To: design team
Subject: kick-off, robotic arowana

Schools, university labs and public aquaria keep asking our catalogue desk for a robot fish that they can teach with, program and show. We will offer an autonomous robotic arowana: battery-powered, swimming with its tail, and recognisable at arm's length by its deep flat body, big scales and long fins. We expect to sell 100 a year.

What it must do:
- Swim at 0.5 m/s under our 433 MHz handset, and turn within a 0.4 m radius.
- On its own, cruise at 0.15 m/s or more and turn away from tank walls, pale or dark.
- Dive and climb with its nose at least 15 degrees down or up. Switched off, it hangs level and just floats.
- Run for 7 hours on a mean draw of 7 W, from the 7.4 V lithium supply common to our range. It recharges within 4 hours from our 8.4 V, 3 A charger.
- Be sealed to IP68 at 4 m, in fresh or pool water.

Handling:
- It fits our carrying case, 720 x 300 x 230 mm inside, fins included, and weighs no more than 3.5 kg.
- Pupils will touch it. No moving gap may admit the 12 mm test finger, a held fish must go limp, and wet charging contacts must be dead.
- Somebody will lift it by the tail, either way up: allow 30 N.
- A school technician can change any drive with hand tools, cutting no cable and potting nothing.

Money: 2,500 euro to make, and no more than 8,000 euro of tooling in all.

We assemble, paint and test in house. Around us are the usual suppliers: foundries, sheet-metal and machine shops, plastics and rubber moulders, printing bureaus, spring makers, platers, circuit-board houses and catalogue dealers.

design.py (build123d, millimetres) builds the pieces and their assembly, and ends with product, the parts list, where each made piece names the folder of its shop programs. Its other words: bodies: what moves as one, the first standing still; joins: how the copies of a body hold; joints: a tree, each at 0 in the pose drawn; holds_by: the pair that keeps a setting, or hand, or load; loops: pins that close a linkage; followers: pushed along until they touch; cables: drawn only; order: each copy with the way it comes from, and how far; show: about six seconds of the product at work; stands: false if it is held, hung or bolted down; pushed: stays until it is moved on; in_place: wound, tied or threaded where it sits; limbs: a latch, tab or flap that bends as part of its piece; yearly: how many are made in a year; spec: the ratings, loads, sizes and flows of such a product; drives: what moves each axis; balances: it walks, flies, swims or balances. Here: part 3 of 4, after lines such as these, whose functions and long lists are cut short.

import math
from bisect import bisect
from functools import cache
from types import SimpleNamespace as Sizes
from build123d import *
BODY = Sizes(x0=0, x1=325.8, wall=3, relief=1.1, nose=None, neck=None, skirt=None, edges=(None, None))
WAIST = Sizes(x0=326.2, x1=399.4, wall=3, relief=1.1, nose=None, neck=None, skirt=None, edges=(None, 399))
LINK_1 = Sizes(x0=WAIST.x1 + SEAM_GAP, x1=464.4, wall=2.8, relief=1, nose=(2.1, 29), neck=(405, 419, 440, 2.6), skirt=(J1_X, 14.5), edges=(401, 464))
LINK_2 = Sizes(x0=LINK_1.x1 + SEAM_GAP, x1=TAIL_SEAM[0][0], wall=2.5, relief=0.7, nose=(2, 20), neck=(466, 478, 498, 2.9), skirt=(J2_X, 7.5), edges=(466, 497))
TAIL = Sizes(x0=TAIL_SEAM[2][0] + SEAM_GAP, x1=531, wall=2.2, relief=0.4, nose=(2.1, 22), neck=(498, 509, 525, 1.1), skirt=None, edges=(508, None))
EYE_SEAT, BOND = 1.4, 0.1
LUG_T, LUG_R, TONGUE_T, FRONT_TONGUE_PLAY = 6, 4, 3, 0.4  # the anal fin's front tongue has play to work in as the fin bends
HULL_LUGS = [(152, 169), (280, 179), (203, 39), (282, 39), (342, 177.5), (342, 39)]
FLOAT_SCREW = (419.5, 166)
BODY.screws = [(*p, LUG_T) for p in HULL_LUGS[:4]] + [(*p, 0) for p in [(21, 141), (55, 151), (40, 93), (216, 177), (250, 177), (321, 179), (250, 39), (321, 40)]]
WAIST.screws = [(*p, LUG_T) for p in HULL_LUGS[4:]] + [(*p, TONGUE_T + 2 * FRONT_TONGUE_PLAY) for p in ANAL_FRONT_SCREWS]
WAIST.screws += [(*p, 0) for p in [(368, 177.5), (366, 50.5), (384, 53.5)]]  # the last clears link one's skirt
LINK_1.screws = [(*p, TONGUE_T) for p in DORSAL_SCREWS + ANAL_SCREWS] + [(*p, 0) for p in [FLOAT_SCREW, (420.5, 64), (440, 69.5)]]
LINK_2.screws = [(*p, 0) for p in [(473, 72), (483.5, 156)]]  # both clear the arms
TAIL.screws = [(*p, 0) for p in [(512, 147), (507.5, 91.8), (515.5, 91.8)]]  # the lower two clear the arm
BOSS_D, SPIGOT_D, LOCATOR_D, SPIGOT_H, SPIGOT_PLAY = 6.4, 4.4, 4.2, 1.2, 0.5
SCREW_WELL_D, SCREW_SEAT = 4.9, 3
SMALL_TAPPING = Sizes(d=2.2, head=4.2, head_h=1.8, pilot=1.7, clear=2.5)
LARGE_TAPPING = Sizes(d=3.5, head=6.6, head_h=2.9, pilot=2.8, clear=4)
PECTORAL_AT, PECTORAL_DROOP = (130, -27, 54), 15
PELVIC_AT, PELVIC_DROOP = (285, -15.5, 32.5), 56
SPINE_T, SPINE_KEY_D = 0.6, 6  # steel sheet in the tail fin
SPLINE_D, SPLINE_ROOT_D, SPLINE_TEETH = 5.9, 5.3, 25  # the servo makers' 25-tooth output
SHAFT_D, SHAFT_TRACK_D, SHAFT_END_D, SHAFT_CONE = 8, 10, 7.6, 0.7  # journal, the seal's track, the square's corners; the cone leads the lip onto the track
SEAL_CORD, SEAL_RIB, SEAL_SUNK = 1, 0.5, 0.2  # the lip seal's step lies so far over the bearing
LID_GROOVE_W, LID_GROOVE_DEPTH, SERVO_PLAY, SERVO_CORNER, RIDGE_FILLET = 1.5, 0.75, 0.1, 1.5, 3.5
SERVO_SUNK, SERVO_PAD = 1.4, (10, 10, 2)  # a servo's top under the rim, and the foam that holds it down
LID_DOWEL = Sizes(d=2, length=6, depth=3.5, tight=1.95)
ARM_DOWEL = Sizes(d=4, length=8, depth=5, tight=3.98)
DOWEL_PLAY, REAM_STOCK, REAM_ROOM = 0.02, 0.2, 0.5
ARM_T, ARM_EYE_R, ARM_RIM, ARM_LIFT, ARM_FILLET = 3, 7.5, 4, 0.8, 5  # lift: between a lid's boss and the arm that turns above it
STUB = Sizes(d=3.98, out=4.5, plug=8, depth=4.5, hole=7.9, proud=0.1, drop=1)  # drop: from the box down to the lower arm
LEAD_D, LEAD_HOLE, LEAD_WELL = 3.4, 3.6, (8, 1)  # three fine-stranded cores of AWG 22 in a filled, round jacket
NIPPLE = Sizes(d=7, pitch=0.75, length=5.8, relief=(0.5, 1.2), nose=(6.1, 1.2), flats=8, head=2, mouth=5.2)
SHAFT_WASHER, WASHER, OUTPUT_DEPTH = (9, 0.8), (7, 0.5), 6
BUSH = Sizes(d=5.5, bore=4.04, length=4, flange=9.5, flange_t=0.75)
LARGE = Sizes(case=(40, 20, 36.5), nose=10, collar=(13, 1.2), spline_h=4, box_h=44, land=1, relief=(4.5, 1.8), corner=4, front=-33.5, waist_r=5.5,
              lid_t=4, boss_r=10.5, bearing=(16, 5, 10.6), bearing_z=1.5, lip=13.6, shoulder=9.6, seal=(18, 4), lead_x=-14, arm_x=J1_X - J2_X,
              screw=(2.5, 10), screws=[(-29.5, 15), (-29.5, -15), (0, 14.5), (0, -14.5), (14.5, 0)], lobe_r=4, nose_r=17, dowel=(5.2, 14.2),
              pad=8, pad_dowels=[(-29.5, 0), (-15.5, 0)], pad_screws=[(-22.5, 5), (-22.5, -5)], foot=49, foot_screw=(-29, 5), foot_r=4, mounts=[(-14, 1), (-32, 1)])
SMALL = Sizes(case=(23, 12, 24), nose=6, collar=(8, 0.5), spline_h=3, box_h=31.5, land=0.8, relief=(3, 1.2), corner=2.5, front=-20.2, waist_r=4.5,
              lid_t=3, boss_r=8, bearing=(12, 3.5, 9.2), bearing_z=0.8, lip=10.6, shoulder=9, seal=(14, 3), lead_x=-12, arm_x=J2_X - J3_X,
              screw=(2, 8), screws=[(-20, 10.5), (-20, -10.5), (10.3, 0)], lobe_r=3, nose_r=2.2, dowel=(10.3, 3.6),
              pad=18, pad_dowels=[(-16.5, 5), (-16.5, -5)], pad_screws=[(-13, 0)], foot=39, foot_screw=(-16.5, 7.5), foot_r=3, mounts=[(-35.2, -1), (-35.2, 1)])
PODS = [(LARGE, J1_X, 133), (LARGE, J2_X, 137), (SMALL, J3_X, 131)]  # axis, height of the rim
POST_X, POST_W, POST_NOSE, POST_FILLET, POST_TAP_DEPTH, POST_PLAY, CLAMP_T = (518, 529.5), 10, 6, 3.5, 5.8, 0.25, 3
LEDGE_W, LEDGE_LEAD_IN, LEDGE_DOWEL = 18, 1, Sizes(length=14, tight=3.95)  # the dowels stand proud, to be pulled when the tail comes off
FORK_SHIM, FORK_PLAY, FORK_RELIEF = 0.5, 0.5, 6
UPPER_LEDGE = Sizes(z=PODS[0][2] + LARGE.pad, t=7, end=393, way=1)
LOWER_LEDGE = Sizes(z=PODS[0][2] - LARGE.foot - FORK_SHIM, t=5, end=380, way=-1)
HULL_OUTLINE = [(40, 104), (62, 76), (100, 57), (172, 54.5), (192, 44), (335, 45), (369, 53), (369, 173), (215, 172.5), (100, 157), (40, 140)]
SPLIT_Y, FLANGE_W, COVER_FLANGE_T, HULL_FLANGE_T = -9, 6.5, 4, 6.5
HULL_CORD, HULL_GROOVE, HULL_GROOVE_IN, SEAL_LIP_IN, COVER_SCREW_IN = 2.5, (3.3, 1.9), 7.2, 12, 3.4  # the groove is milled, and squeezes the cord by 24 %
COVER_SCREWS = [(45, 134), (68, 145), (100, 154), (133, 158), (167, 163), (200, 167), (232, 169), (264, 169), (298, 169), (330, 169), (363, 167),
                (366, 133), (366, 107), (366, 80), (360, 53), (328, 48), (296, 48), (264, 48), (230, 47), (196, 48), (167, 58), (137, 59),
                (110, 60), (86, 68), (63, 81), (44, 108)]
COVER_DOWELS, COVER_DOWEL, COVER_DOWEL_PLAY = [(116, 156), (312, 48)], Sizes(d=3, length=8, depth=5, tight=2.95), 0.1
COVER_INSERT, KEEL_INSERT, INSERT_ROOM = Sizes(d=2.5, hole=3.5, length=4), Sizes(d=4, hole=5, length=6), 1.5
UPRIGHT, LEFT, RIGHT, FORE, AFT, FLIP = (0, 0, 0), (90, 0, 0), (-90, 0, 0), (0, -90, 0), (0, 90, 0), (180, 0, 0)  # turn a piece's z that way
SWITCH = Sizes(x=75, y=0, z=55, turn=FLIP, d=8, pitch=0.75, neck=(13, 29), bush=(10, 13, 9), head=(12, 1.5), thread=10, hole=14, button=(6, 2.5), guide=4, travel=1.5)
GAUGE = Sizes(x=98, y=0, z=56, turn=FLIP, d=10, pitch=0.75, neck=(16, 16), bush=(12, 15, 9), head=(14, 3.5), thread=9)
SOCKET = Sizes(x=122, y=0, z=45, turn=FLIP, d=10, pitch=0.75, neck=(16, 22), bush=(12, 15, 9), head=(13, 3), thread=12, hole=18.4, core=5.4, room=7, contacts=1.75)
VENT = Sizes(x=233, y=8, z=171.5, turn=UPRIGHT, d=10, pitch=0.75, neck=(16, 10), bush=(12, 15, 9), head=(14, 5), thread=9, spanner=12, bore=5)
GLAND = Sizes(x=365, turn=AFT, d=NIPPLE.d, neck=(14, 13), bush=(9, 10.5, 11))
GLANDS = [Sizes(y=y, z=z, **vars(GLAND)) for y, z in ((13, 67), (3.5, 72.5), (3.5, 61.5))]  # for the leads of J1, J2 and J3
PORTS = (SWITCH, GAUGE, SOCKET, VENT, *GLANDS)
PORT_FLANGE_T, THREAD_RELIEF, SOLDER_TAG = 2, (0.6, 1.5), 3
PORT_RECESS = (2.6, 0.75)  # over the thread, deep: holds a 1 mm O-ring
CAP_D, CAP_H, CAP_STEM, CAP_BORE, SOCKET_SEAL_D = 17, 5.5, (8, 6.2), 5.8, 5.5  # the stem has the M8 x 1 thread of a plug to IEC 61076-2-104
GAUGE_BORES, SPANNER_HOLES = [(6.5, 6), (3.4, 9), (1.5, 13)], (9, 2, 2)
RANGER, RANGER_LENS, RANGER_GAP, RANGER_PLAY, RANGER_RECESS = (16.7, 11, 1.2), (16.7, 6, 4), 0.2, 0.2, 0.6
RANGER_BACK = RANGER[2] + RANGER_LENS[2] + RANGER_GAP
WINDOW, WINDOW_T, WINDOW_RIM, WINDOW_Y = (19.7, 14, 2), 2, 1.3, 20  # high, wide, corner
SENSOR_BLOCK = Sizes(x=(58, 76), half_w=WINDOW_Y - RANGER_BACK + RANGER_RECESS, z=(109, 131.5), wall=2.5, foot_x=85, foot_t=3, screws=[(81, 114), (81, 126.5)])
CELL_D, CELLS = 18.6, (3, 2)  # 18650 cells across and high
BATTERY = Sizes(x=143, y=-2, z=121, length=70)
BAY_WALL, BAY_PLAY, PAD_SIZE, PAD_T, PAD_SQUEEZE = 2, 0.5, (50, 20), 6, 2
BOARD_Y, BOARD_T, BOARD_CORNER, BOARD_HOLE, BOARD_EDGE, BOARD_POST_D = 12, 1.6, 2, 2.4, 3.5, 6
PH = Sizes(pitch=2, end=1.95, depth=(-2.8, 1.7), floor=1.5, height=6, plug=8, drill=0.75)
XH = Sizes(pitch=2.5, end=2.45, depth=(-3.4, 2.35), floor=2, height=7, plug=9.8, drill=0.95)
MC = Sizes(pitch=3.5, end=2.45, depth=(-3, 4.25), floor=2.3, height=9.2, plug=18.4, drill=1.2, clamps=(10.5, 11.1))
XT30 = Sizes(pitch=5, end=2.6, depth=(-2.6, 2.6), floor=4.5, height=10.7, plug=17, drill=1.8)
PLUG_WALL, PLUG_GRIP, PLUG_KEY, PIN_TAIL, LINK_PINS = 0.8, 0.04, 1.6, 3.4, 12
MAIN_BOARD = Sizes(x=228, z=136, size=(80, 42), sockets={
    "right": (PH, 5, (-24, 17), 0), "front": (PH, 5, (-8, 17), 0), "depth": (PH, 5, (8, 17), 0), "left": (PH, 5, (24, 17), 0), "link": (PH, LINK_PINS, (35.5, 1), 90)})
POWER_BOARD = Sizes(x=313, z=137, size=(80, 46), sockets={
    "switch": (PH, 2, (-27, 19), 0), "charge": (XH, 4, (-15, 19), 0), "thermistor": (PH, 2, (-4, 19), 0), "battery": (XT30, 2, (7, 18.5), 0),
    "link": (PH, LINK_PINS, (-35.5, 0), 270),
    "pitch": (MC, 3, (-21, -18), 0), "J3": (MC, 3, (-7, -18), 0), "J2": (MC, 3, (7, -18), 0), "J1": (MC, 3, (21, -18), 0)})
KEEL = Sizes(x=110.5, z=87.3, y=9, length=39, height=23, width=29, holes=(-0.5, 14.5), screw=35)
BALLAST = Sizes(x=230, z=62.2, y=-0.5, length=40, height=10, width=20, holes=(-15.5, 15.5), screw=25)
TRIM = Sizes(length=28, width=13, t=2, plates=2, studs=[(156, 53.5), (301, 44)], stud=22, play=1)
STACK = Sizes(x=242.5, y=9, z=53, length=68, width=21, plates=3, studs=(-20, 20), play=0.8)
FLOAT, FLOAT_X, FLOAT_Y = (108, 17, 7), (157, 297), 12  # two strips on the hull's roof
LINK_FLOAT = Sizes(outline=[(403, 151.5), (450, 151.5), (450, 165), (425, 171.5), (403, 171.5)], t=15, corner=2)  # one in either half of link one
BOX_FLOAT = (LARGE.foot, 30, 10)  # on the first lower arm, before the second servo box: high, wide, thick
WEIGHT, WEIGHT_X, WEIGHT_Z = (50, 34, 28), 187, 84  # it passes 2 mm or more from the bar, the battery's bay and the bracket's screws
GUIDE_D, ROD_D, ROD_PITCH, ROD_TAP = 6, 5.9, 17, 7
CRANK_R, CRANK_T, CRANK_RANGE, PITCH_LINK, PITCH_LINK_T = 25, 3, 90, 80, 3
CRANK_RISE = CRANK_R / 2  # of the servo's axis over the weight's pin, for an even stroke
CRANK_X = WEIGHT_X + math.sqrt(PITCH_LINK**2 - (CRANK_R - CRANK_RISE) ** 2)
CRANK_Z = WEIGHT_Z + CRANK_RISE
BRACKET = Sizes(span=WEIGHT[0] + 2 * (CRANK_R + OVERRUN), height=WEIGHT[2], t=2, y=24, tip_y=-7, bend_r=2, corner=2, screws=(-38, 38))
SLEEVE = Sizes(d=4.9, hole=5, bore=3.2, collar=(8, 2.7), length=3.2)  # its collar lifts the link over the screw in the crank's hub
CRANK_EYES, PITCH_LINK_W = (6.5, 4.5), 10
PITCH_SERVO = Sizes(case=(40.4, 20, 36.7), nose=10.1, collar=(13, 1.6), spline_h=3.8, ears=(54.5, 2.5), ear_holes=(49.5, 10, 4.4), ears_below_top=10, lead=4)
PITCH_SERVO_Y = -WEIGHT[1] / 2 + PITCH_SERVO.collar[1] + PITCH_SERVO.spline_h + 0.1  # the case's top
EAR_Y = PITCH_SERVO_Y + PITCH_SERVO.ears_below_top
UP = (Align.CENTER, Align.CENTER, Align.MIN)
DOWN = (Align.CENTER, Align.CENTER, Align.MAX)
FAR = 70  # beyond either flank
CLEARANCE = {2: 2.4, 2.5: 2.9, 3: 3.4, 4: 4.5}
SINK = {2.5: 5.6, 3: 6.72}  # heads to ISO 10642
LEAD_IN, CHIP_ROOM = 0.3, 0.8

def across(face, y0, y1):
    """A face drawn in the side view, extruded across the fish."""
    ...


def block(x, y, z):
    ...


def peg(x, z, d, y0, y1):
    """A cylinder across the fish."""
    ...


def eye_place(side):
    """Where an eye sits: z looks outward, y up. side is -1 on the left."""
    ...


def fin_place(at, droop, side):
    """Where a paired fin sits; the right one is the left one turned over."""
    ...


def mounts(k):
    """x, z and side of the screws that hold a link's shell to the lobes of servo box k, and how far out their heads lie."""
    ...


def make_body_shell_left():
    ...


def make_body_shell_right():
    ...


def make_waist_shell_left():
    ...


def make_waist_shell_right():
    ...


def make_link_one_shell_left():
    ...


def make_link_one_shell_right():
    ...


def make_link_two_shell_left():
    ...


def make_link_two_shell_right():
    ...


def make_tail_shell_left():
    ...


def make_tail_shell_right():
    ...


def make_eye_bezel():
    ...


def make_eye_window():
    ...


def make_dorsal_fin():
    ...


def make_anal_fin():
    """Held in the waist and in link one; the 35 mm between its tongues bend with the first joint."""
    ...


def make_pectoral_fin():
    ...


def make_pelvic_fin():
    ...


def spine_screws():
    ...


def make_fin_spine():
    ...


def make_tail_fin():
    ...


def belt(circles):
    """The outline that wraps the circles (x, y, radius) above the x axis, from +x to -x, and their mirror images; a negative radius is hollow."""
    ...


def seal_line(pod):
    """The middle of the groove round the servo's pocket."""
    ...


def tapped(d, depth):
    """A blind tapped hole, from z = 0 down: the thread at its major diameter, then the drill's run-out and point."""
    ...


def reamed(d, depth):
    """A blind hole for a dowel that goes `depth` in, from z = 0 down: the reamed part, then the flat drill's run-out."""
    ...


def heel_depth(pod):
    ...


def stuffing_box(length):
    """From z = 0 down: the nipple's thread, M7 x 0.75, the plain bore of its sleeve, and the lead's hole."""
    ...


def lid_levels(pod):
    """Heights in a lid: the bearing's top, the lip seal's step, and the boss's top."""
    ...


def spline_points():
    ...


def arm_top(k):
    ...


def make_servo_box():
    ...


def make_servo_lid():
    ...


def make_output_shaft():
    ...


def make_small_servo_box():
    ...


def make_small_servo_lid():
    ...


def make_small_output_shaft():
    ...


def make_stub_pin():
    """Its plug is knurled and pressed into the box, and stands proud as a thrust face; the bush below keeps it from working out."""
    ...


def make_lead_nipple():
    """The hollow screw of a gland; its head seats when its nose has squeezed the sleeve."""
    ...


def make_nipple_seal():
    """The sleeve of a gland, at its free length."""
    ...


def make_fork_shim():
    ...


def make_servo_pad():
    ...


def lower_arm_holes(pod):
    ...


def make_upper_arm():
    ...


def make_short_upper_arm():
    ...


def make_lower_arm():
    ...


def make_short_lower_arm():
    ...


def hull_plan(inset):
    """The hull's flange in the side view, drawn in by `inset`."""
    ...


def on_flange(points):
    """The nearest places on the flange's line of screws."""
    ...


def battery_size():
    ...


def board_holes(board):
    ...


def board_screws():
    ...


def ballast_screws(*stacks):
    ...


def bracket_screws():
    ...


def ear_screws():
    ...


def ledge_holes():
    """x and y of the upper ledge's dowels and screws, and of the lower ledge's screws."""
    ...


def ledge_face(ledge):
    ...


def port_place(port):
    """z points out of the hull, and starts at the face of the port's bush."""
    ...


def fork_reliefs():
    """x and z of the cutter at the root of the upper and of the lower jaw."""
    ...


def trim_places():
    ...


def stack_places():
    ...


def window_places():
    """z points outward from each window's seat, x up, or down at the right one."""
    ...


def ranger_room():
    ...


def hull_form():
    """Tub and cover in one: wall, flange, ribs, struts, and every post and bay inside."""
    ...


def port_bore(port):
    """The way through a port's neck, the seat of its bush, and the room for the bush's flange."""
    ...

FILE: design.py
def make_hull():
    ear_x = ear_screws()[0][0]
    lead_y = PITCH_SERVO_Y + PITCH_SERVO.case[2] - PITCH_SERVO.lead
    with BuildPart() as hull:
        add(hull_form())
        split(bisect_by=Plane.XZ.offset(-SPLIT_Y), keep=Keep.BOTTOM)
        add(across(hull_plan(HULL_GROOVE_IN) - hull_plan(HULL_GROOVE_IN + HULL_GROOVE[0]), SPLIT_Y - 1, SPLIT_Y + HULL_GROOVE[1]), mode=Mode.SUBTRACT)
        add([peg(x, z, COVER_INSERT.hole, SPLIT_Y - 1, SPLIT_Y + COVER_INSERT.length + INSERT_ROOM) for x, z in on_flange(COVER_SCREWS)], mode=Mode.SUBTRACT)
        add([left(x, z, SPLIT_Y) * reamed(COVER_DOWEL.tight, COVER_DOWEL.depth - REAM_ROOM) for x, z in on_flange(COVER_DOWELS)], mode=Mode.SUBTRACT)
        add([peg(x, z, SPIGOT_D + SPIGOT_PLAY, -LUG_T, LUG_T) for x, z in HULL_LUGS], mode=Mode.SUBTRACT)
        add([peg(x, z, SMALL_TAPPING.pilot, BOARD_Y - 1, BOARD_Y + 6) for x, z in board_screws()], mode=Mode.SUBTRACT)
        add([peg(x, z, SMALL_TAPPING.pilot, SENSOR_BLOCK.half_w - 1, SENSOR_BLOCK.half_w + 7.5) for x, z in SENSOR_BLOCK.screws], mode=Mode.SUBTRACT)
        add([peg(x, z, LARGE_TAPPING.pilot, BRACKET.y - 1, BRACKET.y + 8.5) for x, z in bracket_screws()], mode=Mode.SUBTRACT)
        add([peg(x, z, LARGE_TAPPING.pilot, EAR_Y - 1, EAR_Y + 8.5) for x, z in ear_screws()], mode=Mode.SUBTRACT)
        with Locations(*[left(x, z, y) for x, z, y in ballast_screws(KEEL, BALLAST)], *trim_places(), *stack_places()):
            Cylinder(KEEL_INSERT.hole / 2, KEEL_INSERT.length + INSERT_ROOM, align=DOWN, mode=Mode.SUBTRACT)
        add([peg(x, z, FORK_RELIEF, -LEDGE_W, LEDGE_W) for x, z in fork_reliefs()], mode=Mode.SUBTRACT)
        add(block((ear_x - 5, ear_x + 5), (lead_y - 9, lead_y + 3), (CRANK_Z - 3, CRANK_Z + 20)), mode=Mode.SUBTRACT)  # way for the pitch servo's lead
        add([port_place(port) * port_bore(port) for port in PORTS], mode=Mode.SUBTRACT)
        for places, d, ledge in zip(ledge_holes(), (LEDGE_DOWEL.tight, CLEARANCE[3], CLEARANCE[3]), (UPPER_LEDGE, UPPER_LEDGE, LOWER_LEDGE)):
            with Locations(*[(x, y, (ledge.z + ledge_face(ledge)) / 2) for x, y in places]):
                Cylinder(d / 2, ledge.t, mode=Mode.SUBTRACT)
    return hull.part


def make_hull_cover():
    with BuildPart() as cover:
        add(hull_form())
        split(bisect_by=Plane.XZ.offset(-SPLIT_Y))
        add([peg(x, z, CLEARANCE[2.5], SPLIT_Y - COVER_FLANGE_T - 1, 0) for x, z in on_flange(COVER_SCREWS)], mode=Mode.SUBTRACT)
        add([peg(x, z, COVER_DOWEL.d + COVER_DOWEL_PLAY, SPLIT_Y - COVER_FLANGE_T - 1, 0) for x, z in on_flange(COVER_DOWELS)], mode=Mode.SUBTRACT)
    return cover.part


def port_bush(port):
    """Tapped through; its face holds the O-ring of the fitting that screws in."""
    shank, flange, length = port.bush
    with BuildPart() as bush:
        Cylinder(flange / 2, PORT_FLANGE_T, align=DOWN)
        Cylinder(shank / 2, length, align=DOWN)
        chamfer(bush.edges().sort_by(Axis.Z)[0], LEAD_IN)
        Hole(port.d / 2)
        Cylinder((port.d + PORT_RECESS[0]) / 2, PORT_RECESS[1], align=DOWN, mode=Mode.SUBTRACT)
    return bush.part


def make_switch_bush():
    return port_bush(SWITCH)


def make_port_bush():
    return port_bush(SOCKET)


def make_gland_bush():
    """The hull's end of one tail lead: the same gland as in a box."""
    shank, flange, length = GLAND.bush
    with BuildPart() as bush:
        Cylinder(flange / 2, PORT_FLANGE_T, align=DOWN)
        Cylinder(shank / 2, length, align=DOWN)
        chamfer(bush.edges().sort_by(Axis.Z)[0], LEAD_IN)
        add(stuffing_box(length), mode=Mode.SUBTRACT)
        chamfer(bush.edges().group_by(Axis.Z)[0].sort_by(SortBy.RADIUS)[0], (NIPPLE.mouth - LEAD_HOLE) / 2)
    return bush.part


def make_sensor_window():
    with BuildPart() as window:
        with BuildSketch():
            RectangleRounded(*WINDOW)
        extrude(amount=WINDOW_T)
    return window.part


def ranger_places():
    """z is the way that each rangefinder looks, from its back."""
    return [place * Pos(0, 0, -RANGER_BACK) for place in window_places()]


def make_sensor_bracket():
    """A short tube with a recess for a rangefinder in either side; the front one's lead runs through it."""
    half, wall, (low, high) = SENSOR_BLOCK.half_w, SENSOR_BLOCK.wall, SENSOR_BLOCK.z
    with BuildPart() as bracket:
        add(block(SENSOR_BLOCK.x, (-half, half), SENSOR_BLOCK.z))
        add(block(SENSOR_BLOCK.x, (wall - half, half - wall), (low + wall, high - wall)), mode=Mode.SUBTRACT)
        add(block((SENSOR_BLOCK.x[1], SENSOR_BLOCK.foot_x), (half - SENSOR_BLOCK.foot_t, half), SENSOR_BLOCK.z))
        with Locations(*ranger_places()[1:]):
            Box(*ranger_room(), RANGER_RECESS, align=UP, mode=Mode.SUBTRACT)
        add([peg(x, z, SMALL_TAPPING.clear, 0, FAR) for x, z in SENSOR_BLOCK.screws], mode=Mode.SUBTRACT)
    return bracket.part


def make_pressure_cap():
    """Screws into the hull from outside, M10 x 0.75; the sensor is potted in its bore."""
    (head_d, head_h), r, tip = GAUGE.head, GAUGE.d / 2, -GAUGE.thread
    with BuildPart() as cap:
        with BuildSketch(Plane.XZ):
            Polygon((0, tip), (r - 0.6, tip), (r, tip + 0.6), (r, -THREAD_RELIEF[1]), (r - THREAD_RELIEF[0], -THREAD_RELIEF[1]), (r - THREAD_RELIEF[0], 0),
                    (head_d / 2, 0), (head_d / 2, head_h - 0.4), (head_d / 2 - 0.4, head_h), (0, head_h), align=None)
        revolve(axis=Axis.Z)
        with Locations((0, 0, tip)):
            for d, depth in GAUGE_BORES:
                Cylinder(d / 2, depth, align=UP, mode=Mode.SUBTRACT)
        with Locations((0, 0, head_h)):
            with GridLocations(SPANNER_HOLES[0], 1, 2, 1):
                Cylinder(SPANNER_HOLES[1] / 2, SPANNER_HOLES[2], align=DOWN, mode=Mode.SUBTRACT)
    return cap.part


def make_socket_cap():
    """Screws into the charging socket until its head seats; its stem then squeezes the seal on the socket's floor by a fifth."""
    r, tip = CAP_STEM[0] / 2, -CAP_STEM[1]
    with BuildPart() as cap:
        with BuildSketch(Plane.XZ):
            Polygon((CAP_BORE / 2, 0), (CAP_BORE / 2, tip), (r - 0.65, tip), (r, tip + 0.65), (r, -THREAD_RELIEF[1]), (r - THREAD_RELIEF[0], -THREAD_RELIEF[1]), (r - THREAD_RELIEF[0], 0),
                    (CAP_D / 2, 0), (CAP_D / 2, CAP_H - 1), (CAP_D / 2 - 1, CAP_H), (0, CAP_H), (0, 0), align=None)
        revolve(axis=Axis.Z)
    return cap.part

def make_battery_pad():
    with BuildPart() as pad:
        with BuildSketch():
            RectangleRounded(*PAD_SIZE, 2)
        extrude(amount=PAD_T)
    return pad.part


def float_places():
    """On the sloping and on the level part of the hull's roof."""
    roof = HULL_OUTLINE[9:6:-1]
    places = []
    for x, (x0, z0), (x1, z1) in zip(FLOAT_X, roof, roof[1:]):
        slope = (z1 - z0) / (x1 - x0)
        places.append(Location((x, FLOAT_Y, z0 + slope * (x - x0)), (0, -math.degrees(math.atan(slope)), 0)) * Pos(0, 0, -FLANGE_W))
    return places


def make_float():
    with BuildPart() as strip:
        with BuildSketch():
            RectangleRounded(*FLOAT[:2], 2)
        extrude(amount=FLOAT[2])
    return strip.part


def make_link_float():
    """Its notch slips round a screw's boss."""
    with BuildPart() as slab:
        with BuildSketch() as side:
            Polygon(*LINK_FLOAT.outline, align=None)
            fillet(side.vertices(), LINK_FLOAT.corner)
            with Locations((FLOAT_SCREW[0], FLOAT_SCREW[1] + BOSS_D)):
                SlotCenterToCenter(2 * BOSS_D, BOSS_D + 2 * BOND, rotation=90, mode=Mode.SUBTRACT)
        extrude(amount=LINK_FLOAT.t)
    return slab.part


def make_box_float():
    with BuildPart() as slab:
        with BuildSketch():
            RectangleRounded(*BOX_FLOAT[:2], 2)
        extrude(amount=BOX_FLOAT[2])
    return slab.part


def ballast(size):
    with BuildPart() as bar:
        Box(size.length, size.height, size.width, align=UP)
        with Locations(*[(u, 0) for u in size.holes]):
            Hole(CLEARANCE[4] / 2)
    return bar.part


def make_keel():
    return ballast(KEEL)


def make_ballast_bar():
    return ballast(BALLAST)


def make_trim_plate():
    with BuildPart() as plate:
        with BuildSketch():
            RectangleRounded(TRIM.length, TRIM.width, 2)
            Circle(CLEARANCE[4] / 2, mode=Mode.SUBTRACT)
        extrude(amount=TRIM.t)
    return plate.part


def make_ballast_plate():
    with BuildPart() as plate:
        with BuildSketch():
            RectangleRounded(STACK.length, STACK.width, 2)
            with Locations(*[(u, 0) for u in STACK.studs]):
                Circle(CLEARANCE[4] / 2, mode=Mode.SUBTRACT)
        extrude(amount=TRIM.t)
    return plate.part


def socket_pins(family, pins):
    return [((k - (pins - 1) / 2) * family.pitch, 0) for k in range(pins)]


def bare_board(board):
    with BuildPart() as part:
        with BuildSketch():
            RectangleRounded(*board.size, BOARD_CORNER)
            with Locations(*board_holes(board)):
                Circle(BOARD_HOLE / 2, mode=Mode.SUBTRACT)
            for family, pins, at, turn in board.sockets.values():
                with Locations(Location(at, turn)):
                    with Locations(*socket_pins(family, pins)):
                        Circle(family.drill / 2, mode=Mode.SUBTRACT)
        extrude(amount=BOARD_T)
    return part.part


def make_main_board():
    return bare_board(MAIN_BOARD)


def make_power_board():
    return bare_board(POWER_BOARD)


# ================================================================ pitch unit
def rod_offsets():
    return [-ROD_PITCH / 2, ROD_PITCH / 2]


def make_pitch_weight():
    with BuildPart() as weight:
        Box(*WEIGHT)
        with Locations(*[Location((0, 0, z), AFT) for z in rod_offsets()]):
            Cylinder(GUIDE_D / 2, WEIGHT[0], mode=Mode.SUBTRACT)
        with Locations(Location((0, -WEIGHT[1] / 2, 0), LEFT)):
            add(tapped(3, ROD_TAP), mode=Mode.SUBTRACT)
    return weight.part


def make_guide_rod():
    with BuildPart() as rod:
        Cylinder(ROD_D / 2, BRACKET.span)
        chamfer(rod.edges().filter_by(GeomType.CIRCLE), LEAD_IN)
        with Locations(Location((0, 0, BRACKET.span / 2)), Location((0, 0, -BRACKET.span / 2), FLIP)):
            add(tapped(3, ROD_TAP), mode=Mode.SUBTRACT)
    return rod.part


def make_pitch_bracket():
    """A bent U about the middle of the weight's stroke; its flanges carry the rods."""
    half, t = BRACKET.span / 2, BRACKET.t
    with BuildPart() as bracket:
        with BuildSketch() as profile:
            Polygon((-half - t, BRACKET.tip_y), (-half, BRACKET.tip_y), (-half, BRACKET.y - t), (half, BRACKET.y - t), (half, BRACKET.tip_y), (half + t, BRACKET.tip_y),
                    (half + t, BRACKET.y), (-half - t, BRACKET.y), align=None)
            fillet(profile.vertices().group_by(Axis.Y)[1], BRACKET.bend_r)
            fillet(profile.vertices().group_by(Axis.Y)[-1], BRACKET.bend_r + t)
        extrude(amount=BRACKET.height / 2, both=True)
        fillet(bracket.edges().filter_by(Axis.X).group_by(Axis.Y)[0], BRACKET.corner)
        with Locations(*[Location((0, 0, z), AFT) for z in rod_offsets()]):
            Cylinder(CLEARANCE[3] / 2, 2 * BRACKET.span, mode=Mode.SUBTRACT)
        add([peg(x, 0, LARGE_TAPPING.clear, 0, FAR) for x in BRACKET.screws], mode=Mode.SUBTRACT)
    return bracket.part


def crank_outline():
    return belt([(CRANK_R, 0, CRANK_EYES[1]), (0, 0, CRANK_EYES[0])])


def make_pitch_crank():
    with BuildPart() as crank:
        with BuildSketch():
            add(crank_outline())
            Polygon(*spline_points(), align=None, mode=Mode.SUBTRACT)
            with Locations((CRANK_R, 0)):
                Circle(3 / 2, mode=Mode.SUBTRACT)  # tapped M3
        extrude(amount=CRANK_T)
    return crank.part


def make_pitch_link():
    with BuildPart() as link:
        with BuildSketch():
            with Locations((PITCH_LINK / 2, 0)):
                SlotCenterToCenter(PITCH_LINK, PITCH_LINK_W)
            with Locations((0, 0), (PITCH_LINK, 0)):
                Circle(SLEEVE.hole / 2, mode=Mode.SUBTRACT)
        extrude(amount=PITCH_LINK_T)
    return link.part


def make_pivot_sleeve():
    with BuildPart() as sleeve:
        Cylinder(SLEEVE.collar[0] / 2, SLEEVE.collar[1], align=UP)
        Cylinder(SLEEVE.d / 2, SLEEVE.collar[1] + SLEEVE.length, align=UP)
        chamfer(sleeve.edges().sort_by(Axis.Z)[-1], 0.2)
        Hole(SLEEVE.bore / 2)
    return sleeve.part


# ================================================================ bought parts
def ring(bore, outside, height):
    with BuildPart() as part:
        Cylinder(outside / 2, height, align=UP)
        Hole(bore / 2)
    return part.part


def socket_screw(d, length, profile, key, top):
    with BuildPart() as screw:
        with BuildSketch(Plane.XZ):
            Polygon((0, -length), (0.38 * d, -length), (d / 2, 0.12 * d - length), *profile, (0, top), align=None)
        revolve(axis=Axis.Z)
        with BuildSketch(Plane.XY.offset(top)):
            RegularPolygon(key / 2, 6, major_radius=False)
        extrude(amount=-0.42 * d, mode=Mode.SUBTRACT)
    return screw.part


def cap_screw(d, length):
    """ISO 4762"""
    head, key = {2: (3.8, 1.5), 2.5: (4.5, 2), 4: (7, 3)}[d]
    return socket_screw(d, length, [(d / 2, 0), (head / 2, 0), (head / 2, 0.9 * d), (head / 2 - 0.08 * d, d)], key, d)


def button_screw(length):
    """ISO 7380, M3"""
    return socket_screw(3, length, [(1.5, 0), (2.85, 0), (2.85, 0.25), (2.6, 0.66), (1.95, 1.25), (1.25, 1.65)], 2, 1.65)


def sunk_screw(d, length):
    """ISO 10642"""
    return socket_screw(d, length, [(d / 2, (d - SINK[d]) / 2), (SINK[d] / 2, 0)], {2.5: 1.5, 3: 2}[d], 0)


def tapping_screw(size, length):
    r, head, top = size.d / 2, size.head / 2, size.head_h
    with BuildPart() as screw:
        with BuildSketch(Plane.XZ):
            Polygon((0, -length), (0.2 * r, -length), (r, 0.8 * size.d - length), (r, 0), (head, 0), (head, 0.58 * top), (0.66 * head, top), (0, top), align=None)
        revolve(axis=Axis.Z)
        with BuildSketch(Plane.XY.offset(top)):
            Rectangle(1.1 * head, 0.22 * size.d)
            Rectangle(0.22 * size.d, 1.1 * head)
        extrude(amount=-0.55 * top, mode=Mode.SUBTRACT)
    return screw.part


def heat_set_insert(size):
    with BuildPart() as insert:
        Cylinder(size.hole / 2, size.length, align=DOWN)
        Hole(size.d / 2)
    return insert.part


def dowel(d, length):
    with BuildPart() as pin:
        Cylinder(d / 2, length, align=UP)
        chamfer(pin.edges().filter_by(GeomType.CIRCLE), d / 10)
    return pin.part


def o_ring(bore, cord=SEAL_CORD):
    with BuildPart() as seal:
        Torus((bore + cord) / 2, cord / 2)
    return seal.part


def lip_seal(outside, height):
    """Its open side and its lip, drawn as it lies on the shaft, face up to the water."""
    r, out = SHAFT_TRACK_D / 2, outside / 2
    with BuildPart() as seal:
        with BuildSketch(Plane.XZ):
            Polygon((r + 0.4, 0), (out, 0), (out, height), (out - 0.6, height), (out - 0.6, 0.9), (r + 0.9, 0.9), (r + 0.9, height - 0.4), (r + 0.3, height - 0.4),
                    (r - 0.12, height - 1), (r + 0.4, height - 2), align=None)
        revolve(axis=Axis.Z)
    return seal.part


def laid_o_ring(line, cord):
    """An O-ring as it lies in a groove that isn't round."""
    with BuildPart() as seal:
        with BuildSketch(Plane(line @ 0, z_dir=line % 0)):
            Circle(cord / 2)
        sweep(path=line)
    return seal.part


def make_shell_screw():
    return tapping_screw(SMALL_TAPPING, 9.5)


def make_short_tapping_screw():
    return tapping_screw(SMALL_TAPPING, 6.5)


def make_large_tapping_screw():
    return tapping_screw(LARGE_TAPPING, 9.5)


def make_cover_screw():
    return cap_screw(2.5, 8)


def make_lid_screw():
    return cap_screw(*LARGE.screw)


def make_small_lid_screw():
    return cap_screw(*SMALL.screw)


def make_keel_screw():
    return cap_screw(KEEL_INSERT.d, KEEL.screw)


def make_ballast_screw():
    return cap_screw(KEEL_INSERT.d, BALLAST.screw)


def make_trim_stud():
    with BuildPart() as stud:
        Cylinder(KEEL_INSERT.d / 2, TRIM.stud, align=DOWN)
        chamfer(stud.edges().sort_by(Axis.Z)[0], 0.45)
    return stud.part


def make_trim_nut():
    """ISO 10511, M4"""
    with BuildPart() as nut:
        with BuildSketch():
            RegularPolygon(7 / 2, 6, major_radius=False)
        extrude(amount=3.2)
        Cylinder(6.6 / 2, 5, align=UP)
        chamfer(nut.edges().sort_by(Axis.Z)[-1], 0.5)
        Hole(KEEL_INSERT.d / 2)
    return nut.part


def make_shaft_screw():
    return button_screw(6)


def make_button_screw():
    return button_screw(8)


def make_crank_screw():
    return button_screw(10)


def make_weight_screw():
    return button_screw(12)


def make_arm_screw():
    return sunk_screw(3, 10)


def make_ledge_screw():
    return button_screw(12)


def make_post_screw():
    return sunk_screw(2.5, 8)


def make_cover_insert():
    return heat_set_insert(COVER_INSERT)


def make_keel_insert():
    return heat_set_insert(KEEL_INSERT)


def make_cover_dowel():
    return dowel(COVER_DOWEL.d, COVER_DOWEL.length)


def make_lid_dowel():
    return dowel(LID_DOWEL.d, LID_DOWEL.length)


def make_arm_dowel():
    return dowel(ARM_DOWEL.d, ARM_DOWEL.length)


def make_ledge_dowel():
    return dowel(ARM_DOWEL.d, LEDGE_DOWEL.length)


def make_shaft_washer():
    return ring(3.2, *SHAFT_WASHER)


def make_washer():
    return ring(3.2, *WASHER)


def make_bush():
    with BuildPart() as bush:
        Cylinder(BUSH.d / 2, BUSH.length - BUSH.flange_t, align=DOWN)
        chamfer(bush.edges().sort_by(Axis.Z)[0], LEAD_IN)
        Cylinder(BUSH.flange / 2, BUSH.flange_t, align=UP)
        Hole(BUSH.bore / 2)
    return bush.part


def make_bearing_inner_ring():
    return ring(SHAFT_D, LARGE.bearing[2], LARGE.bearing[1])


def make_bearing_outer_ring():
    return ring(LARGE.bearing[2] + 0.1, *LARGE.bearing[:2])


def make_small_bearing_inner_ring():
    return ring(SHAFT_D, SMALL.bearing[2], SMALL.bearing[1])


def make_small_bearing_outer_ring():
    return ring(SMALL.bearing[2] + 0.1, *SMALL.bearing[:2])


def make_shaft_seal():
    return lip_seal(*LARGE.seal)


def make_small_shaft_seal():
    return lip_seal(*SMALL.seal)


def make_switch_seal():
    return o_ring(SWITCH.d)


def make_socket_seal():
    return o_ring(SOCKET_SEAL_D)


def make_port_seal():
    return o_ring(SOCKET.d)


def make_lid_seal():
    return laid_o_ring(seal_line(LARGE).wire(), SEAL_CORD)


def make_small_lid_seal():
    return laid_o_ring(seal_line(SMALL).wire(), SEAL_CORD)


def make_hull_seal():
    return laid_o_ring(hull_plan(HULL_GROOVE_IN + HULL_GROOVE[0] / 2).outer_wire(), HULL_CORD)


def servo_case(servo):
    """The case's top lies at z = 0 and the output on the z axis; the long end points to -x."""
    length, width, height = servo.case
    middle = servo.nose - length / 2
    with BuildPart() as case:
        with BuildSketch():
            with Locations((middle, 0)):
                RectangleRounded(length, width, SERVO_CORNER)
        extrude(amount=-height)
        for share in (0.2, 0.8):  # seams between gear cover, middle and floor
            with BuildSketch(Plane.XY.offset(-share * height)):
                with Locations((middle, 0)):
                    Rectangle(length + 1, width + 1)
                    RectangleRounded(length - 0.5, width - 0.5, SERVO_CORNER, mode=Mode.SUBTRACT)
            extrude(amount=0.25, mode=Mode.SUBTRACT)
        if servo is PITCH_SERVO:
            with BuildSketch(Plane.XY.offset(-servo.ears_below_top)):
                with Locations((middle, 0)):
                    RectangleRounded(servo.ears[0], width, SERVO_CORNER)
                    with GridLocations(*servo.ear_holes[:2], 2, 2):
                        Circle(servo.ear_holes[2] / 2, mode=Mode.SUBTRACT)
            extrude(amount=servo.ears[1])
        Cylinder(servo.collar[0] / 2, servo.collar[1], align=UP)
        with Locations((0, 0, servo.collar[1])):
            Cylinder(SPLINE_D / 2 + 0.03, OUTPUT_DEPTH, align=DOWN, mode=Mode.SUBTRACT)
    return case.part


def servo_output(servo):
    shoulder = servo.spline_h - CRANK_T + 0.1 if servo is PITCH_SERVO else 0
    with BuildPart() as output:
        with Locations((0, 0, servo.collar[1] + shoulder)):
            Cylinder(SPLINE_D / 2, OUTPUT_DEPTH + shoulder, align=DOWN)
        with BuildSketch(Plane.XY.offset(servo.collar[1])):
            Polygon(*spline_points(), align=None)
        extrude(amount=servo.spline_h)
        with Locations((0, 0, servo.collar[1] + servo.spline_h)):
            Cylinder(3 / 2, OUTPUT_DEPTH, align=DOWN, mode=Mode.SUBTRACT)
    return output.part


def make_tail_servo_case():
    return servo_case(LARGE)


def make_tail_servo_output():
    return servo_output(LARGE)


def make_micro_servo_case():
    return servo_case(SMALL)


def make_micro_servo_output():
    return servo_output(SMALL)


def make_pitch_servo_case():
    return servo_case(PITCH_SERVO)


def make_pitch_servo_output():
    return servo_output(PITCH_SERVO)


def make_battery():
    """Six cells in shrink sleeve, with the protection board under one end cap."""
    length, width, height = battery_size()
    with BuildPart() as pack:
        with BuildSketch(Plane.YZ):
            with GridLocations(CELL_D, CELL_D, *CELLS):
                Circle(CELL_D / 2 - 0.05)
            RectangleRounded(width - 5, height - 5, CELL_D / 2)
        extrude(amount=length / 2, both=True)
        for way in (-1, 1):
            with BuildSketch(Plane.YZ.offset(way * length / 2)):
                RectangleRounded(width, height, CELL_D / 2)
            extrude(amount=-way * 5)
    return pack.part


def make_rangefinder():
    with BuildPart() as module:
        Box(*RANGER, align=UP)
        with Locations((0, 0, RANGER[2])):
            Box(*RANGER_LENS, align=UP)
        with Locations((0, 0, RANGER[2] + RANGER_LENS[2])):
            with GridLocations(9.5, 1, 2, 1):  # emitter and receiver
                Cylinder(2.2, 0.3, align=DOWN, mode=Mode.SUBTRACT)
    return module.part


def make_pressure_sensor():
    with BuildPart() as sensor:
        Cylinder(GAUGE_BORES[0][0] / 2 - 0.05, BOARD_T, align=DOWN)
        Cylinder(GAUGE_BORES[1][0] / 2 - 0.05, 2.75, align=UP)
    return sensor.part


def make_switch_body():
    with BuildPart() as body:
        Cylinder(SWITCH.head[0] / 2, SWITCH.head[1], align=UP)
        chamfer(body.edges().sort_by(Axis.Z)[-1], 0.5)
        Cylinder(SWITCH.d / 2, SWITCH.thread, align=DOWN)
        with Locations((0, 0, -SWITCH.thread)):
            with GridLocations(3, 1, 2, 1):
                Box(0.4, 1.8, SOLDER_TAG, align=DOWN)
        with Locations((0, 0, SWITCH.head[1])):
            Cylinder(SWITCH.button[0] / 2 + 0.03, SWITCH.guide + SWITCH.travel, align=DOWN, mode=Mode.SUBTRACT)
    return body.part


def make_switch_button():
    with BuildPart() as button:
        with Locations((0, 0, SWITCH.head[1] - SWITCH.guide)):
            Cylinder(SWITCH.button[0] / 2, SWITCH.guide + SWITCH.button[1], align=UP)
        fillet(button.edges().sort_by(Axis.Z)[-1], 1)
    return button.part


def make_charging_socket():
    """M8 circular connector, four contacts, A-coded."""
    with BuildPart() as socket:
        Cylinder(SOCKET.head[0] / 2, SOCKET.head[1], align=UP)
        Cylinder(SOCKET.d / 2, SOCKET.thread, align=DOWN)
        with Locations((0, 0, SOCKET.head[1])):
            Cylinder(CAP_STEM[0] / 2, SOCKET.room, align=DOWN, mode=Mode.SUBTRACT)
        with Locations((0, 0, SOCKET.head[1] - 0.5)):
            Cylinder(SOCKET.core / 2, SOCKET.room, align=DOWN)
            with PolarLocations(SOCKET.contacts, 4, 45):
                Cylinder(0.5, 5, align=DOWN, mode=Mode.SUBTRACT)
        with Locations((0, 0, -SOCKET.thread)):
            with PolarLocations(SOCKET.contacts, 4, 45):
                Cylinder(0.7, SOLDER_TAG, align=DOWN)
    return socket.part


def make_relief_valve():
    (head_d, head_h), flats = VENT.head, 3
    with BuildPart() as valve:
        Cylinder(VENT.d / 2, VENT.thread, align=DOWN)
        Cylinder(head_d / 2, head_h - flats, align=UP)
        with BuildSketch():
            RegularPolygon(VENT.spanner / 2, 6, major_radius=False)
        extrude(amount=head_h)
        for z, depth in ((-VENT.thread, VENT.thread), (head_h - 1, 1)):
            with Locations((0, 0, z)):
                Cylinder(VENT.bore / 2, depth, align=UP, mode=Mode.SUBTRACT)
    return valve.part


def housing_plan(family, pins, inset):
    """A connector's outline, drawn in by `inset`, about the middle of its row of pins."""
    length, depth = (pins - 1) * family.pitch + 2 * family.end, family.depth[1] - family.depth[0]
    return Pos(0, sum(family.depth) / 2) * Face.make_rect(length - 2 * inset, depth - 2 * inset)


def wire_socket(family, pins):
    with BuildPart() as socket:
        extrude(housing_plan(family, pins, 0), amount=family.height)
        extrude(Pos(0, 0, family.floor) * housing_plan(family, pins, PLUG_WALL), amount=family.height, mode=Mode.SUBTRACT)
        with Locations((0, family.depth[1], family.floor)):
            Box(PLUG_KEY, 4 * PLUG_WALL, family.height, align=UP, mode=Mode.SUBTRACT)
        with Locations(*socket_pins(family, pins)):
            Cylinder(family.drill / 2 - 0.1, PIN_TAIL, align=DOWN)
    return socket.part


def wire_plug(family, pins):
    with BuildPart() as plug:
        extrude(Pos(0, 0, family.floor) * housing_plan(family, pins, PLUG_WALL - PLUG_GRIP / 2), amount=family.plug - family.floor)
        extrude(Pos(0, 0, family.plug) * housing_plan(family, pins, 0), amount=-1)
        with Locations((0, family.depth[1] - PLUG_WALL, family.floor)):
            Box(PLUG_KEY - 0.2, 2 * PLUG_WALL, family.plug - family.floor, align=UP)
    return plug.part


def make_sensor_socket():
    return wire_socket(PH, 5)


def make_sensor_plug():
    return wire_plug(PH, 5)


def make_link_socket():
    return wire_socket(PH, LINK_PINS)


def make_link_plug():
    return wire_plug(PH, LINK_PINS)


def make_switch_socket():
    return wire_socket(PH, 2)


def make_switch_plug():
    return wire_plug(PH, 2)


def make_thermistor_socket():
    return wire_socket(PH, 2)


def make_thermistor_plug():
    return wire_plug(PH, 2)


def make_charge_lead_socket():
    return wire_socket(XH, 4)


def make_charge_lead_plug():
    return wire_plug(XH, 4)


def make_battery_socket():
    return wire_socket(XT30, 2)


def make_battery_plug():
    return wire_plug(XT30, 2)


def make_servo_socket():
    return wire_socket(MC, 3)


def make_servo_plug():
    """Its screws let go of the cores, so that a lead can be drawn out through its glands."""
    (length, depth), low = MC.clamps, MC.height + 0.1
    with BuildPart() as plug:
        add(wire_plug(MC, 3))
        with Locations((0, MC.depth[0], low)):
            Box(length, depth, MC.plug - low, align=(Align.CENTER, Align.MIN, Align.MIN))
        with Locations(*[Location((x, MC.depth[0] + depth, (low + MC.plug) / 2), RIGHT) for x, _ in socket_pins(MC, 3)]):
            Cylinder(1.4, 2, align=DOWN, mode=Mode.SUBTRACT)
    return plug.part


# ================================================================ places
SHELLS = [BODY, WAIST, LINK_1, LINK_2]
SIDES = (-1, 1)
FLAT_FIN = Location((0, 0, 0), LEFT)
WEIGHT_SIDE = -WEIGHT[1] / 2
PITCH_PINS = [(WEIGHT_X, WEIGHT_Z), (CRANK_X, CRANK_Z - CRANK_R)]
LINK_SLOPE = -math.degrees(math.asin((CRANK_R - CRANK_RISE) / PITCH_LINK))
PIVOT_END = WEIGHT_SIDE - SLEEVE.collar[1] - SLEEVE.length


def left(x, z, y, turn=0):
    """A place whose z points to the left flank."""
    return Location((x, y, z), LEFT) * Rot(0, 0, turn)


def on_pod(k, z=0, x=0, y=0, turn=UPRIGHT):
    _, axis, rim = PODS[k]
    return Location((axis + x, y, rim + z), turn)


def nipple_places():
    """In the three boxes, then in the hull."""
    return [*(on_pod(k, -heel_depth(pod), pod.lead_x, turn=FLIP) for k, (pod, _, _) in enumerate(PODS)), *map(port_place, GLANDS)]


def lower_arm_place(k):
    return on_pod(k, -PODS[k][0].box_h - STUB.drop, turn=FLIP)


def in_recess(place):
    return place * Pos(0, 0, SEAL_CORD / 2 - PORT_RECESS[1])


def socket_place(board, name):
    _, _, (u, v), turn = board.sockets[name]
    return left(board.x + u, board.z + v, BOARD_Y - BOARD_T, turn)


SENSOR_SOCKETS = [socket_place(MAIN_BOARD, name) for name in ("right", "front", "depth", "left")]
LINK_SOCKETS = [socket_place(board, "link") for board in (MAIN_BOARD, POWER_BOARD)]
SERVO_SOCKETS = [socket_place(POWER_BOARD, name) for name in ("J1", "J2", "J3", "pitch")]

if __name__ == "__main__":
    shell_screw, short_screw, large_screw = make_shell_screw(), make_short_tapping_screw(), make_large_tapping_screw()
    bezel, eye, pectoral, pelvic = make_eye_bezel(), make_eye_window(), make_pectoral_fin(), make_pelvic_fin()
    insert, cover_screw, cover_dowel, window = make_cover_insert(), make_cover_screw(), make_cover_dowel(), make_sensor_window()
    rangefinder, port_bush_m10, port_seal = make_rangefinder(), make_port_bush(), make_port_seal()
    keel_insert, keel_screw, ballast_screw, link_float = make_keel_insert(), make_keel_screw(), make_ballast_screw(), make_link_float()
    trim_plate, ballast_plate, trim_stud, trim_nut = make_trim_plate(), make_ballast_plate(), make_trim_stud(), make_trim_nut()
    rod, sleeve, washer, button, foam_strip = make_guide_rod(), make_pivot_sleeve(), make_washer(), make_button_screw(), make_float()
    sensor_socket, sensor_plug, link_socket, link_plug = make_sensor_socket(), make_sensor_plug(), make_link_socket(), make_link_plug()
    servo_socket, servo_plug = make_servo_socket(), make_servo_plug()
    box, lid, lid_seal, lid_screw, small_lid_screw = make_servo_box(), make_servo_lid(), make_lid_seal(), make_lid_screw(), make_small_lid_screw()
    case, output, shaft, shaft_seal = make_tail_servo_case(), make_tail_servo_output(), make_output_shaft(), make_shaft_seal()
    inner_ring, outer_ring, stub_pin, bush = make_bearing_inner_ring(), make_bearing_outer_ring(), make_stub_pin(), make_bush()
    arm_screw, ledge_screw, arm_dowel, ledge_dowel, lid_dowel = make_arm_screw(), make_ledge_screw(), make_arm_dowel(), make_ledge_dowel(), make_lid_dowel()
    shaft_washer, shaft_screw, post_screw = make_shaft_washer(), make_shaft_screw(), make_post_screw()
    nipple, nipple_seal, gland_bush, servo_pad = make_lead_nipple(), make_nipple_seal(), make_gland_bush(), make_servo_pad()
    crank_place = left(CRANK_X, CRANK_Z, WEIGHT_SIDE + CRANK_T, -90)
    lid_seal_z = SEAL_CORD / 2 - LID_GROOVE_DEPTH
    cover_places = [left(x, z, SPLIT_Y) for x, z in on_flange(COVER_SCREWS)]
    ledge_places = [Location((x, y, ledge_face(ledge)), turn) for places, ledge, turn in zip(ledge_holes()[1:], (UPPER_LEDGE, LOWER_LEDGE), (UPRIGHT, FLIP)) for x, y in places]

    short_screws = [
        *[left(x, z, -SCREW_SEAT) for x, z, _ in TAIL.screws],
        *[left(x, z, BOARD_Y - BOARD_T) for x, z in board_screws()],
        *[Location((x, side * seat, z), LEFT if side < 0 else RIGHT) for k in (1, 2) for x, z, side, seat in mounts(k)],
    ]
    shell_screws = [
        *[left(x, z, -t / 2 - SCREW_SEAT) for shell in SHELLS for x, z, t in shell.screws],
        *[left(x, z, SENSOR_BLOCK.half_w - SENSOR_BLOCK.foot_t) for x, z in SENSOR_BLOCK.screws],
    ]
    large_screws = [*[left(x, z, BRACKET.y - BRACKET.t) for x, z in bracket_screws()], *[left(x, z, EAR_Y - PITCH_SERVO.ears[1]) for x, z in ear_screws()]]
    buttons = [
        *[Location((WEIGHT_X + way * (BRACKET.span / 2 + BRACKET.t), 0, WEIGHT_Z + z), turn) for way, turn in ((-1, FORE), (1, AFT)) for z in rod_offsets()],
        *[left(x, z, -SPINE_T / 2 - CLAMP_T) for x, z in spine_screws()],
        *[on_pod(k, PODS[k][0].pad + ARM_T, x, y) for k in (1, 2) for x, y in PODS[k][0].pad_screws],
    ]
    studs = [*trim_places(), *stack_places()]
    nuts = [place * Pos(0, 0, size.plates * TRIM.t) for size, places in ((TRIM, trim_places()), (STACK, stack_places())) for place in places]
    shaft_screws = [*[on_pod(k, arm_top(k) + SHAFT_WASHER[1]) for k in range(3)], crank_place * Pos(0, 0, CRANK_T + WASHER[1])]
    washers = [*[left(*pin, PIVOT_END) for pin in PITCH_PINS], crank_place * Pos(0, 0, CRANK_T), *ledge_places]

    assembly = Compound(children=[
        Location() * make_body_shell_left(),  # Body shell left-1
        Location() * make_body_shell_right(),  # Body shell right-1
        Location() * make_waist_shell_left(),  # Waist shell left-1
        Location() * make_waist_shell_right(),  # Waist shell right-1
        Location() * make_link_one_shell_left(),  # Link one shell left-1
        Location() * make_link_one_shell_right(),  # Link one shell right-1
        Location() * make_link_two_shell_left(),  # Link two shell left-1
        Location() * make_link_two_shell_right(),  # Link two shell right-1
        Location() * make_tail_shell_left(),  # Tail shell left-1
        Location() * make_tail_shell_right(),  # Tail shell right-1
        *[eye_place(side) * bezel for side in SIDES],  # Eye bezel
        *[eye_place(side) * eye for side in SIDES],  # Eye window
        *[fin_place(PECTORAL_AT, PECTORAL_DROOP, side) * pectoral for side in SIDES],  # Pectoral fin
        *[fin_place(PELVIC_AT, PELVIC_DROOP, side) * pelvic for side in SIDES],  # Pelvic fin
        FLAT_FIN * make_dorsal_fin(),  # Dorsal fin-1
        FLAT_FIN * make_anal_fin(),  # Anal fin-1
        FLAT_FIN * make_tail_fin(),  # Tail fin-1
        FLAT_FIN * make_fin_spine(),  # Fin spine-1
        *[place * shell_screw for place in shell_screws],  # Shell screw
        *[place * short_screw for place in short_screws],  # Short tapping screw
        *[place * large_screw for place in large_screws],  # Large tapping screw

        Location() * make_hull(),  # Hull-1
        Location() * make_hull_cover(),  # Hull cover-1

        left(0, 0, SPLIT_Y + HULL_GROOVE[1] - HULL_CORD / 2) * make_hull_seal(),  # Hull seal-1
        *[place * insert for place in cover_places],  # Cover insert
        *[place * Pos(0, 0, COVER_FLANGE_T) * cover_screw for place in cover_places],  # Cover screw
        *[left(x, z, SPLIT_Y + COVER_DOWEL.depth) * cover_dowel for x, z in on_flange(COVER_DOWELS)],  # Cover dowel
        *[place * window for place in window_places()],  # Sensor window
        Location() * make_sensor_bracket(),  # Sensor bracket-1
        *[place * rangefinder for place in ranger_places()],  # Rangefinder
        port_place(SWITCH) * make_switch_bush(),  # Switch bush-1
        *[port_place(port) * port_bush_m10 for port in (GAUGE, SOCKET, VENT)],  # Port bush
        *[port_place(gland) * gland_bush for gland in GLANDS],  # Gland bush
        port_place(SWITCH) * make_switch_body(),  # Switch body-1
        port_place(SWITCH) * make_switch_button(),  # Switch button-1
        port_place(GAUGE) * make_pressure_cap(),  # Pressure cap-1
        port_place(GAUGE) * Pos(0, 0, GAUGE_BORES[0][1] - GAUGE.thread) * make_pressure_sensor(),  # Pressure sensor-1
        port_place(SOCKET) * make_charging_socket(),  # Charging socket-1
        port_place(SOCKET) * Pos(0, 0, SOCKET.head[1]) * make_socket_cap(),  # Socket cap-1
        port_place(VENT) * make_relief_valve(),  # Relief valve-1
        in_recess(port_place(SWITCH)) * make_switch_seal(),  # Switch seal-1
        port_place(SOCKET) * Pos(0, 0, SOCKET.head[1] - SOCKET.room + SEAL_CORD / 2) * make_socket_seal(),  # Socket seal-1
        *[in_recess(port_place(port)) * port_seal for port in (GAUGE, SOCKET, VENT)],  # Port seal
        Location((BATTERY.x, BATTERY.y, BATTERY.z)) * make_battery(),  # Battery-1
        left(BATTERY.x, BATTERY.z, BATTERY.y + PAD_SQUEEZE - battery_size()[1] / 2) * make_battery_pad(),  # Battery pad-1
        *[place * foam_strip for place in float_places()],  # Float
        *[left(0, 0, y) * link_float for y in (0, LINK_FLOAT.t)],  # Link float
        on_pod(1, -LARGE.foot / 2, LARGE.front, turn=FORE) * make_box_float(),  # Box float-1
        left(KEEL.x, KEEL.z, KEEL.y) * make_keel(),  # Keel-1
        left(BALLAST.x, BALLAST.z, BALLAST.y) * make_ballast_bar(),  # Ballast bar-1
        *[place * keel_insert for place in [*(left(x, z, y) for x, z, y in ballast_screws(KEEL, BALLAST)), *studs]],  # Keel insert
        *[left(x, z, y - KEEL.width) * keel_screw for x, z, y in ballast_screws(KEEL)],  # Keel screw
        *[left(x, z, y - BALLAST.width) * ballast_screw for x, z, y in ballast_screws(BALLAST)],  # Ballast screw
        *[place * Pos(0, 0, TRIM.stud - KEEL_INSERT.length) * trim_stud for place in studs],  # Trim stud
        *[place * Pos(0, 0, k * TRIM.t) * trim_plate for k in range(TRIM.plates) for place in trim_places()],  # Trim plate
        *[Location((STACK.x, STACK.y, STACK.z - k * TRIM.t), FLIP) * ballast_plate for k in range(STACK.plates)],  # Ballast plate
        *[place * trim_nut for place in nuts],  # Trim nut
        left(MAIN_BOARD.x, MAIN_BOARD.z, BOARD_Y) * make_main_board(),  # Main board-1
        left(POWER_BOARD.x, POWER_BOARD.z, BOARD_Y) * make_power_board(),  # Power board-1
        *[place * sensor_socket for place in SENSOR_SOCKETS],  # Sensor socket
        *[place * sensor_plug for place in SENSOR_SOCKETS],  # Sensor plug
        *[place * link_socket for place in LINK_SOCKETS],  # Link socket
        *[place * link_plug for place in LINK_SOCKETS],  # Link plug
        *[place * servo_socket for place in SERVO_SOCKETS],  # Servo socket
        *[place * servo_plug for place in SERVO_SOCKETS],  # Servo plug
        socket_place(POWER_BOARD, "switch") * make_switch_socket(),  # Switch socket-1
        socket_place(POWER_BOARD, "switch") * make_switch_plug(),  # Switch plug-1
        socket_place(POWER_BOARD, "charge") * make_charge_lead_socket(),  # Charge lead socket-1
        socket_place(POWER_BOARD, "charge") * make_charge_lead_plug(),  # Charge lead plug-1
        socket_place(POWER_BOARD, "thermistor") * make_thermistor_socket(),  # Thermistor socket-1
        socket_place(POWER_BOARD, "thermistor") * make_thermistor_plug(),  # Thermistor plug-1
        socket_place(POWER_BOARD, "battery") * make_battery_socket(),  # Battery socket-1
        socket_place(POWER_BOARD, "battery") * make_battery_plug(),  # Battery plug-1

        Location((WEIGHT_X, 0, WEIGHT_Z)) * make_pitch_bracket(),  # Pitch bracket-1
        Location((WEIGHT_X, 0, WEIGHT_Z)) * make_pitch_weight(),  # Pitch weight-1
        *[Location((WEIGHT_X, 0, WEIGHT_Z + z), AFT) * rod for z in rod_offsets()],  # Guide rod
        left(CRANK_X, CRANK_Z, PITCH_SERVO_Y, 180) * make_pitch_servo_case(),  # Pitch servo case-1
        left(CRANK_X, CRANK_Z, PITCH_SERVO_Y, -90) * make_pitch_servo_output(),  # Pitch servo output-1
        crank_place * make_pitch_crank(),  # Pitch crank-1
        left(*PITCH_PINS[0], PIVOT_END + (SLEEVE.length + PITCH_LINK_T) / 2, LINK_SLOPE) * make_pitch_link(),  # Pitch link-1
        *[left(*pin, WEIGHT_SIDE) * sleeve for pin in PITCH_PINS],  # Pivot sleeve
        *[place * washer for place in washers],  # Washer
        *[place * button for place in buttons],  # Button screw
        left(*PITCH_PINS[0], PIVOT_END - WASHER[1]) * make_weight_screw(),  # Weight screw-1
        left(*PITCH_PINS[1], PIVOT_END - WASHER[1]) * make_crank_screw(),  # Crank screw-1

        *[on_pod(k) * box for k in (0, 1)],  # Servo box
        *[on_pod(k) * lid for k in (0, 1)],  # Servo lid
        *[on_pod(k, lid_seal_z) * lid_seal for k in (0, 1)],  # Lid seal
        *[on_pod(k, LARGE.lid_t, x, y) * lid_screw for k in (0, 1) for x, y in LARGE.screws],  # Lid screw
        *[on_pod(k, -SERVO_SUNK) * case for k in (0, 1)],  # Tail servo case
        *[on_pod(k, -SERVO_SUNK) * output for k in (0, 1)],  # Tail servo output
        *[on_pod(k) * shaft for k in (0, 1)],  # Output shaft
        *[on_pod(k, LARGE.bearing_z) * inner_ring for k in (0, 1)],  # Bearing inner ring
        *[on_pod(k, LARGE.bearing_z) * outer_ring for k in (0, 1)],  # Bearing outer ring
        *[on_pod(k, lid_levels(LARGE)[1]) * shaft_seal for k in (0, 1)],  # Shaft seal
        on_pod(1, LARGE.pad, LARGE.arm_x) * make_upper_arm(),  # Upper arm-1
        on_pod(2, SMALL.pad, SMALL.arm_x) * make_short_upper_arm(),  # Short upper arm-1
        lower_arm_place(0) * make_lower_arm(),  # Lower arm-1
        lower_arm_place(1) * make_short_lower_arm(),  # Short lower arm-1
        *[on_pod(k, PODS[k][0].pad - ARM_DOWEL.depth, x, y) * arm_dowel for k in (1, 2) for x, y in PODS[k][0].pad_dowels],  # Arm dowel
        *[lower_arm_place(k) * Pos(x, y, ARM_T) * arm_screw for k in (0, 1) for x, y in lower_arm_holes(PODS[k + 1][0])],  # Arm screw
        *[Location((x, y, UPPER_LEDGE.z - ARM_DOWEL.depth)) * ledge_dowel for x, y in ledge_holes()[0]],  # Ledge dowel
        *[place * Pos(0, 0, WASHER[1]) * ledge_screw for place in ledge_places],  # Ledge screw
        on_pod(0, -LARGE.foot - FORK_SHIM) * make_fork_shim(),  # Fork shim-1
        on_pod(2) * make_small_servo_box(),  # Small servo box-1
        on_pod(2) * make_small_servo_lid(),  # Small servo lid-1
        on_pod(2, lid_seal_z) * make_small_lid_seal(),  # Small lid seal-1
        *[on_pod(2, SMALL.lid_t, x, y) * small_lid_screw for x, y in SMALL.screws],  # Small lid screw
        on_pod(2, -SERVO_SUNK) * make_micro_servo_case(),  # Micro servo case-1
        on_pod(2, -SERVO_SUNK) * make_micro_servo_output(),  # Micro servo output-1
        on_pod(2) * make_small_output_shaft(),  # Small output shaft-1
        on_pod(2, SMALL.bearing_z) * make_small_bearing_inner_ring(),  # Small bearing inner ring-1
        on_pod(2, SMALL.bearing_z) * make_small_bearing_outer_ring(),  # Small bearing outer ring-1
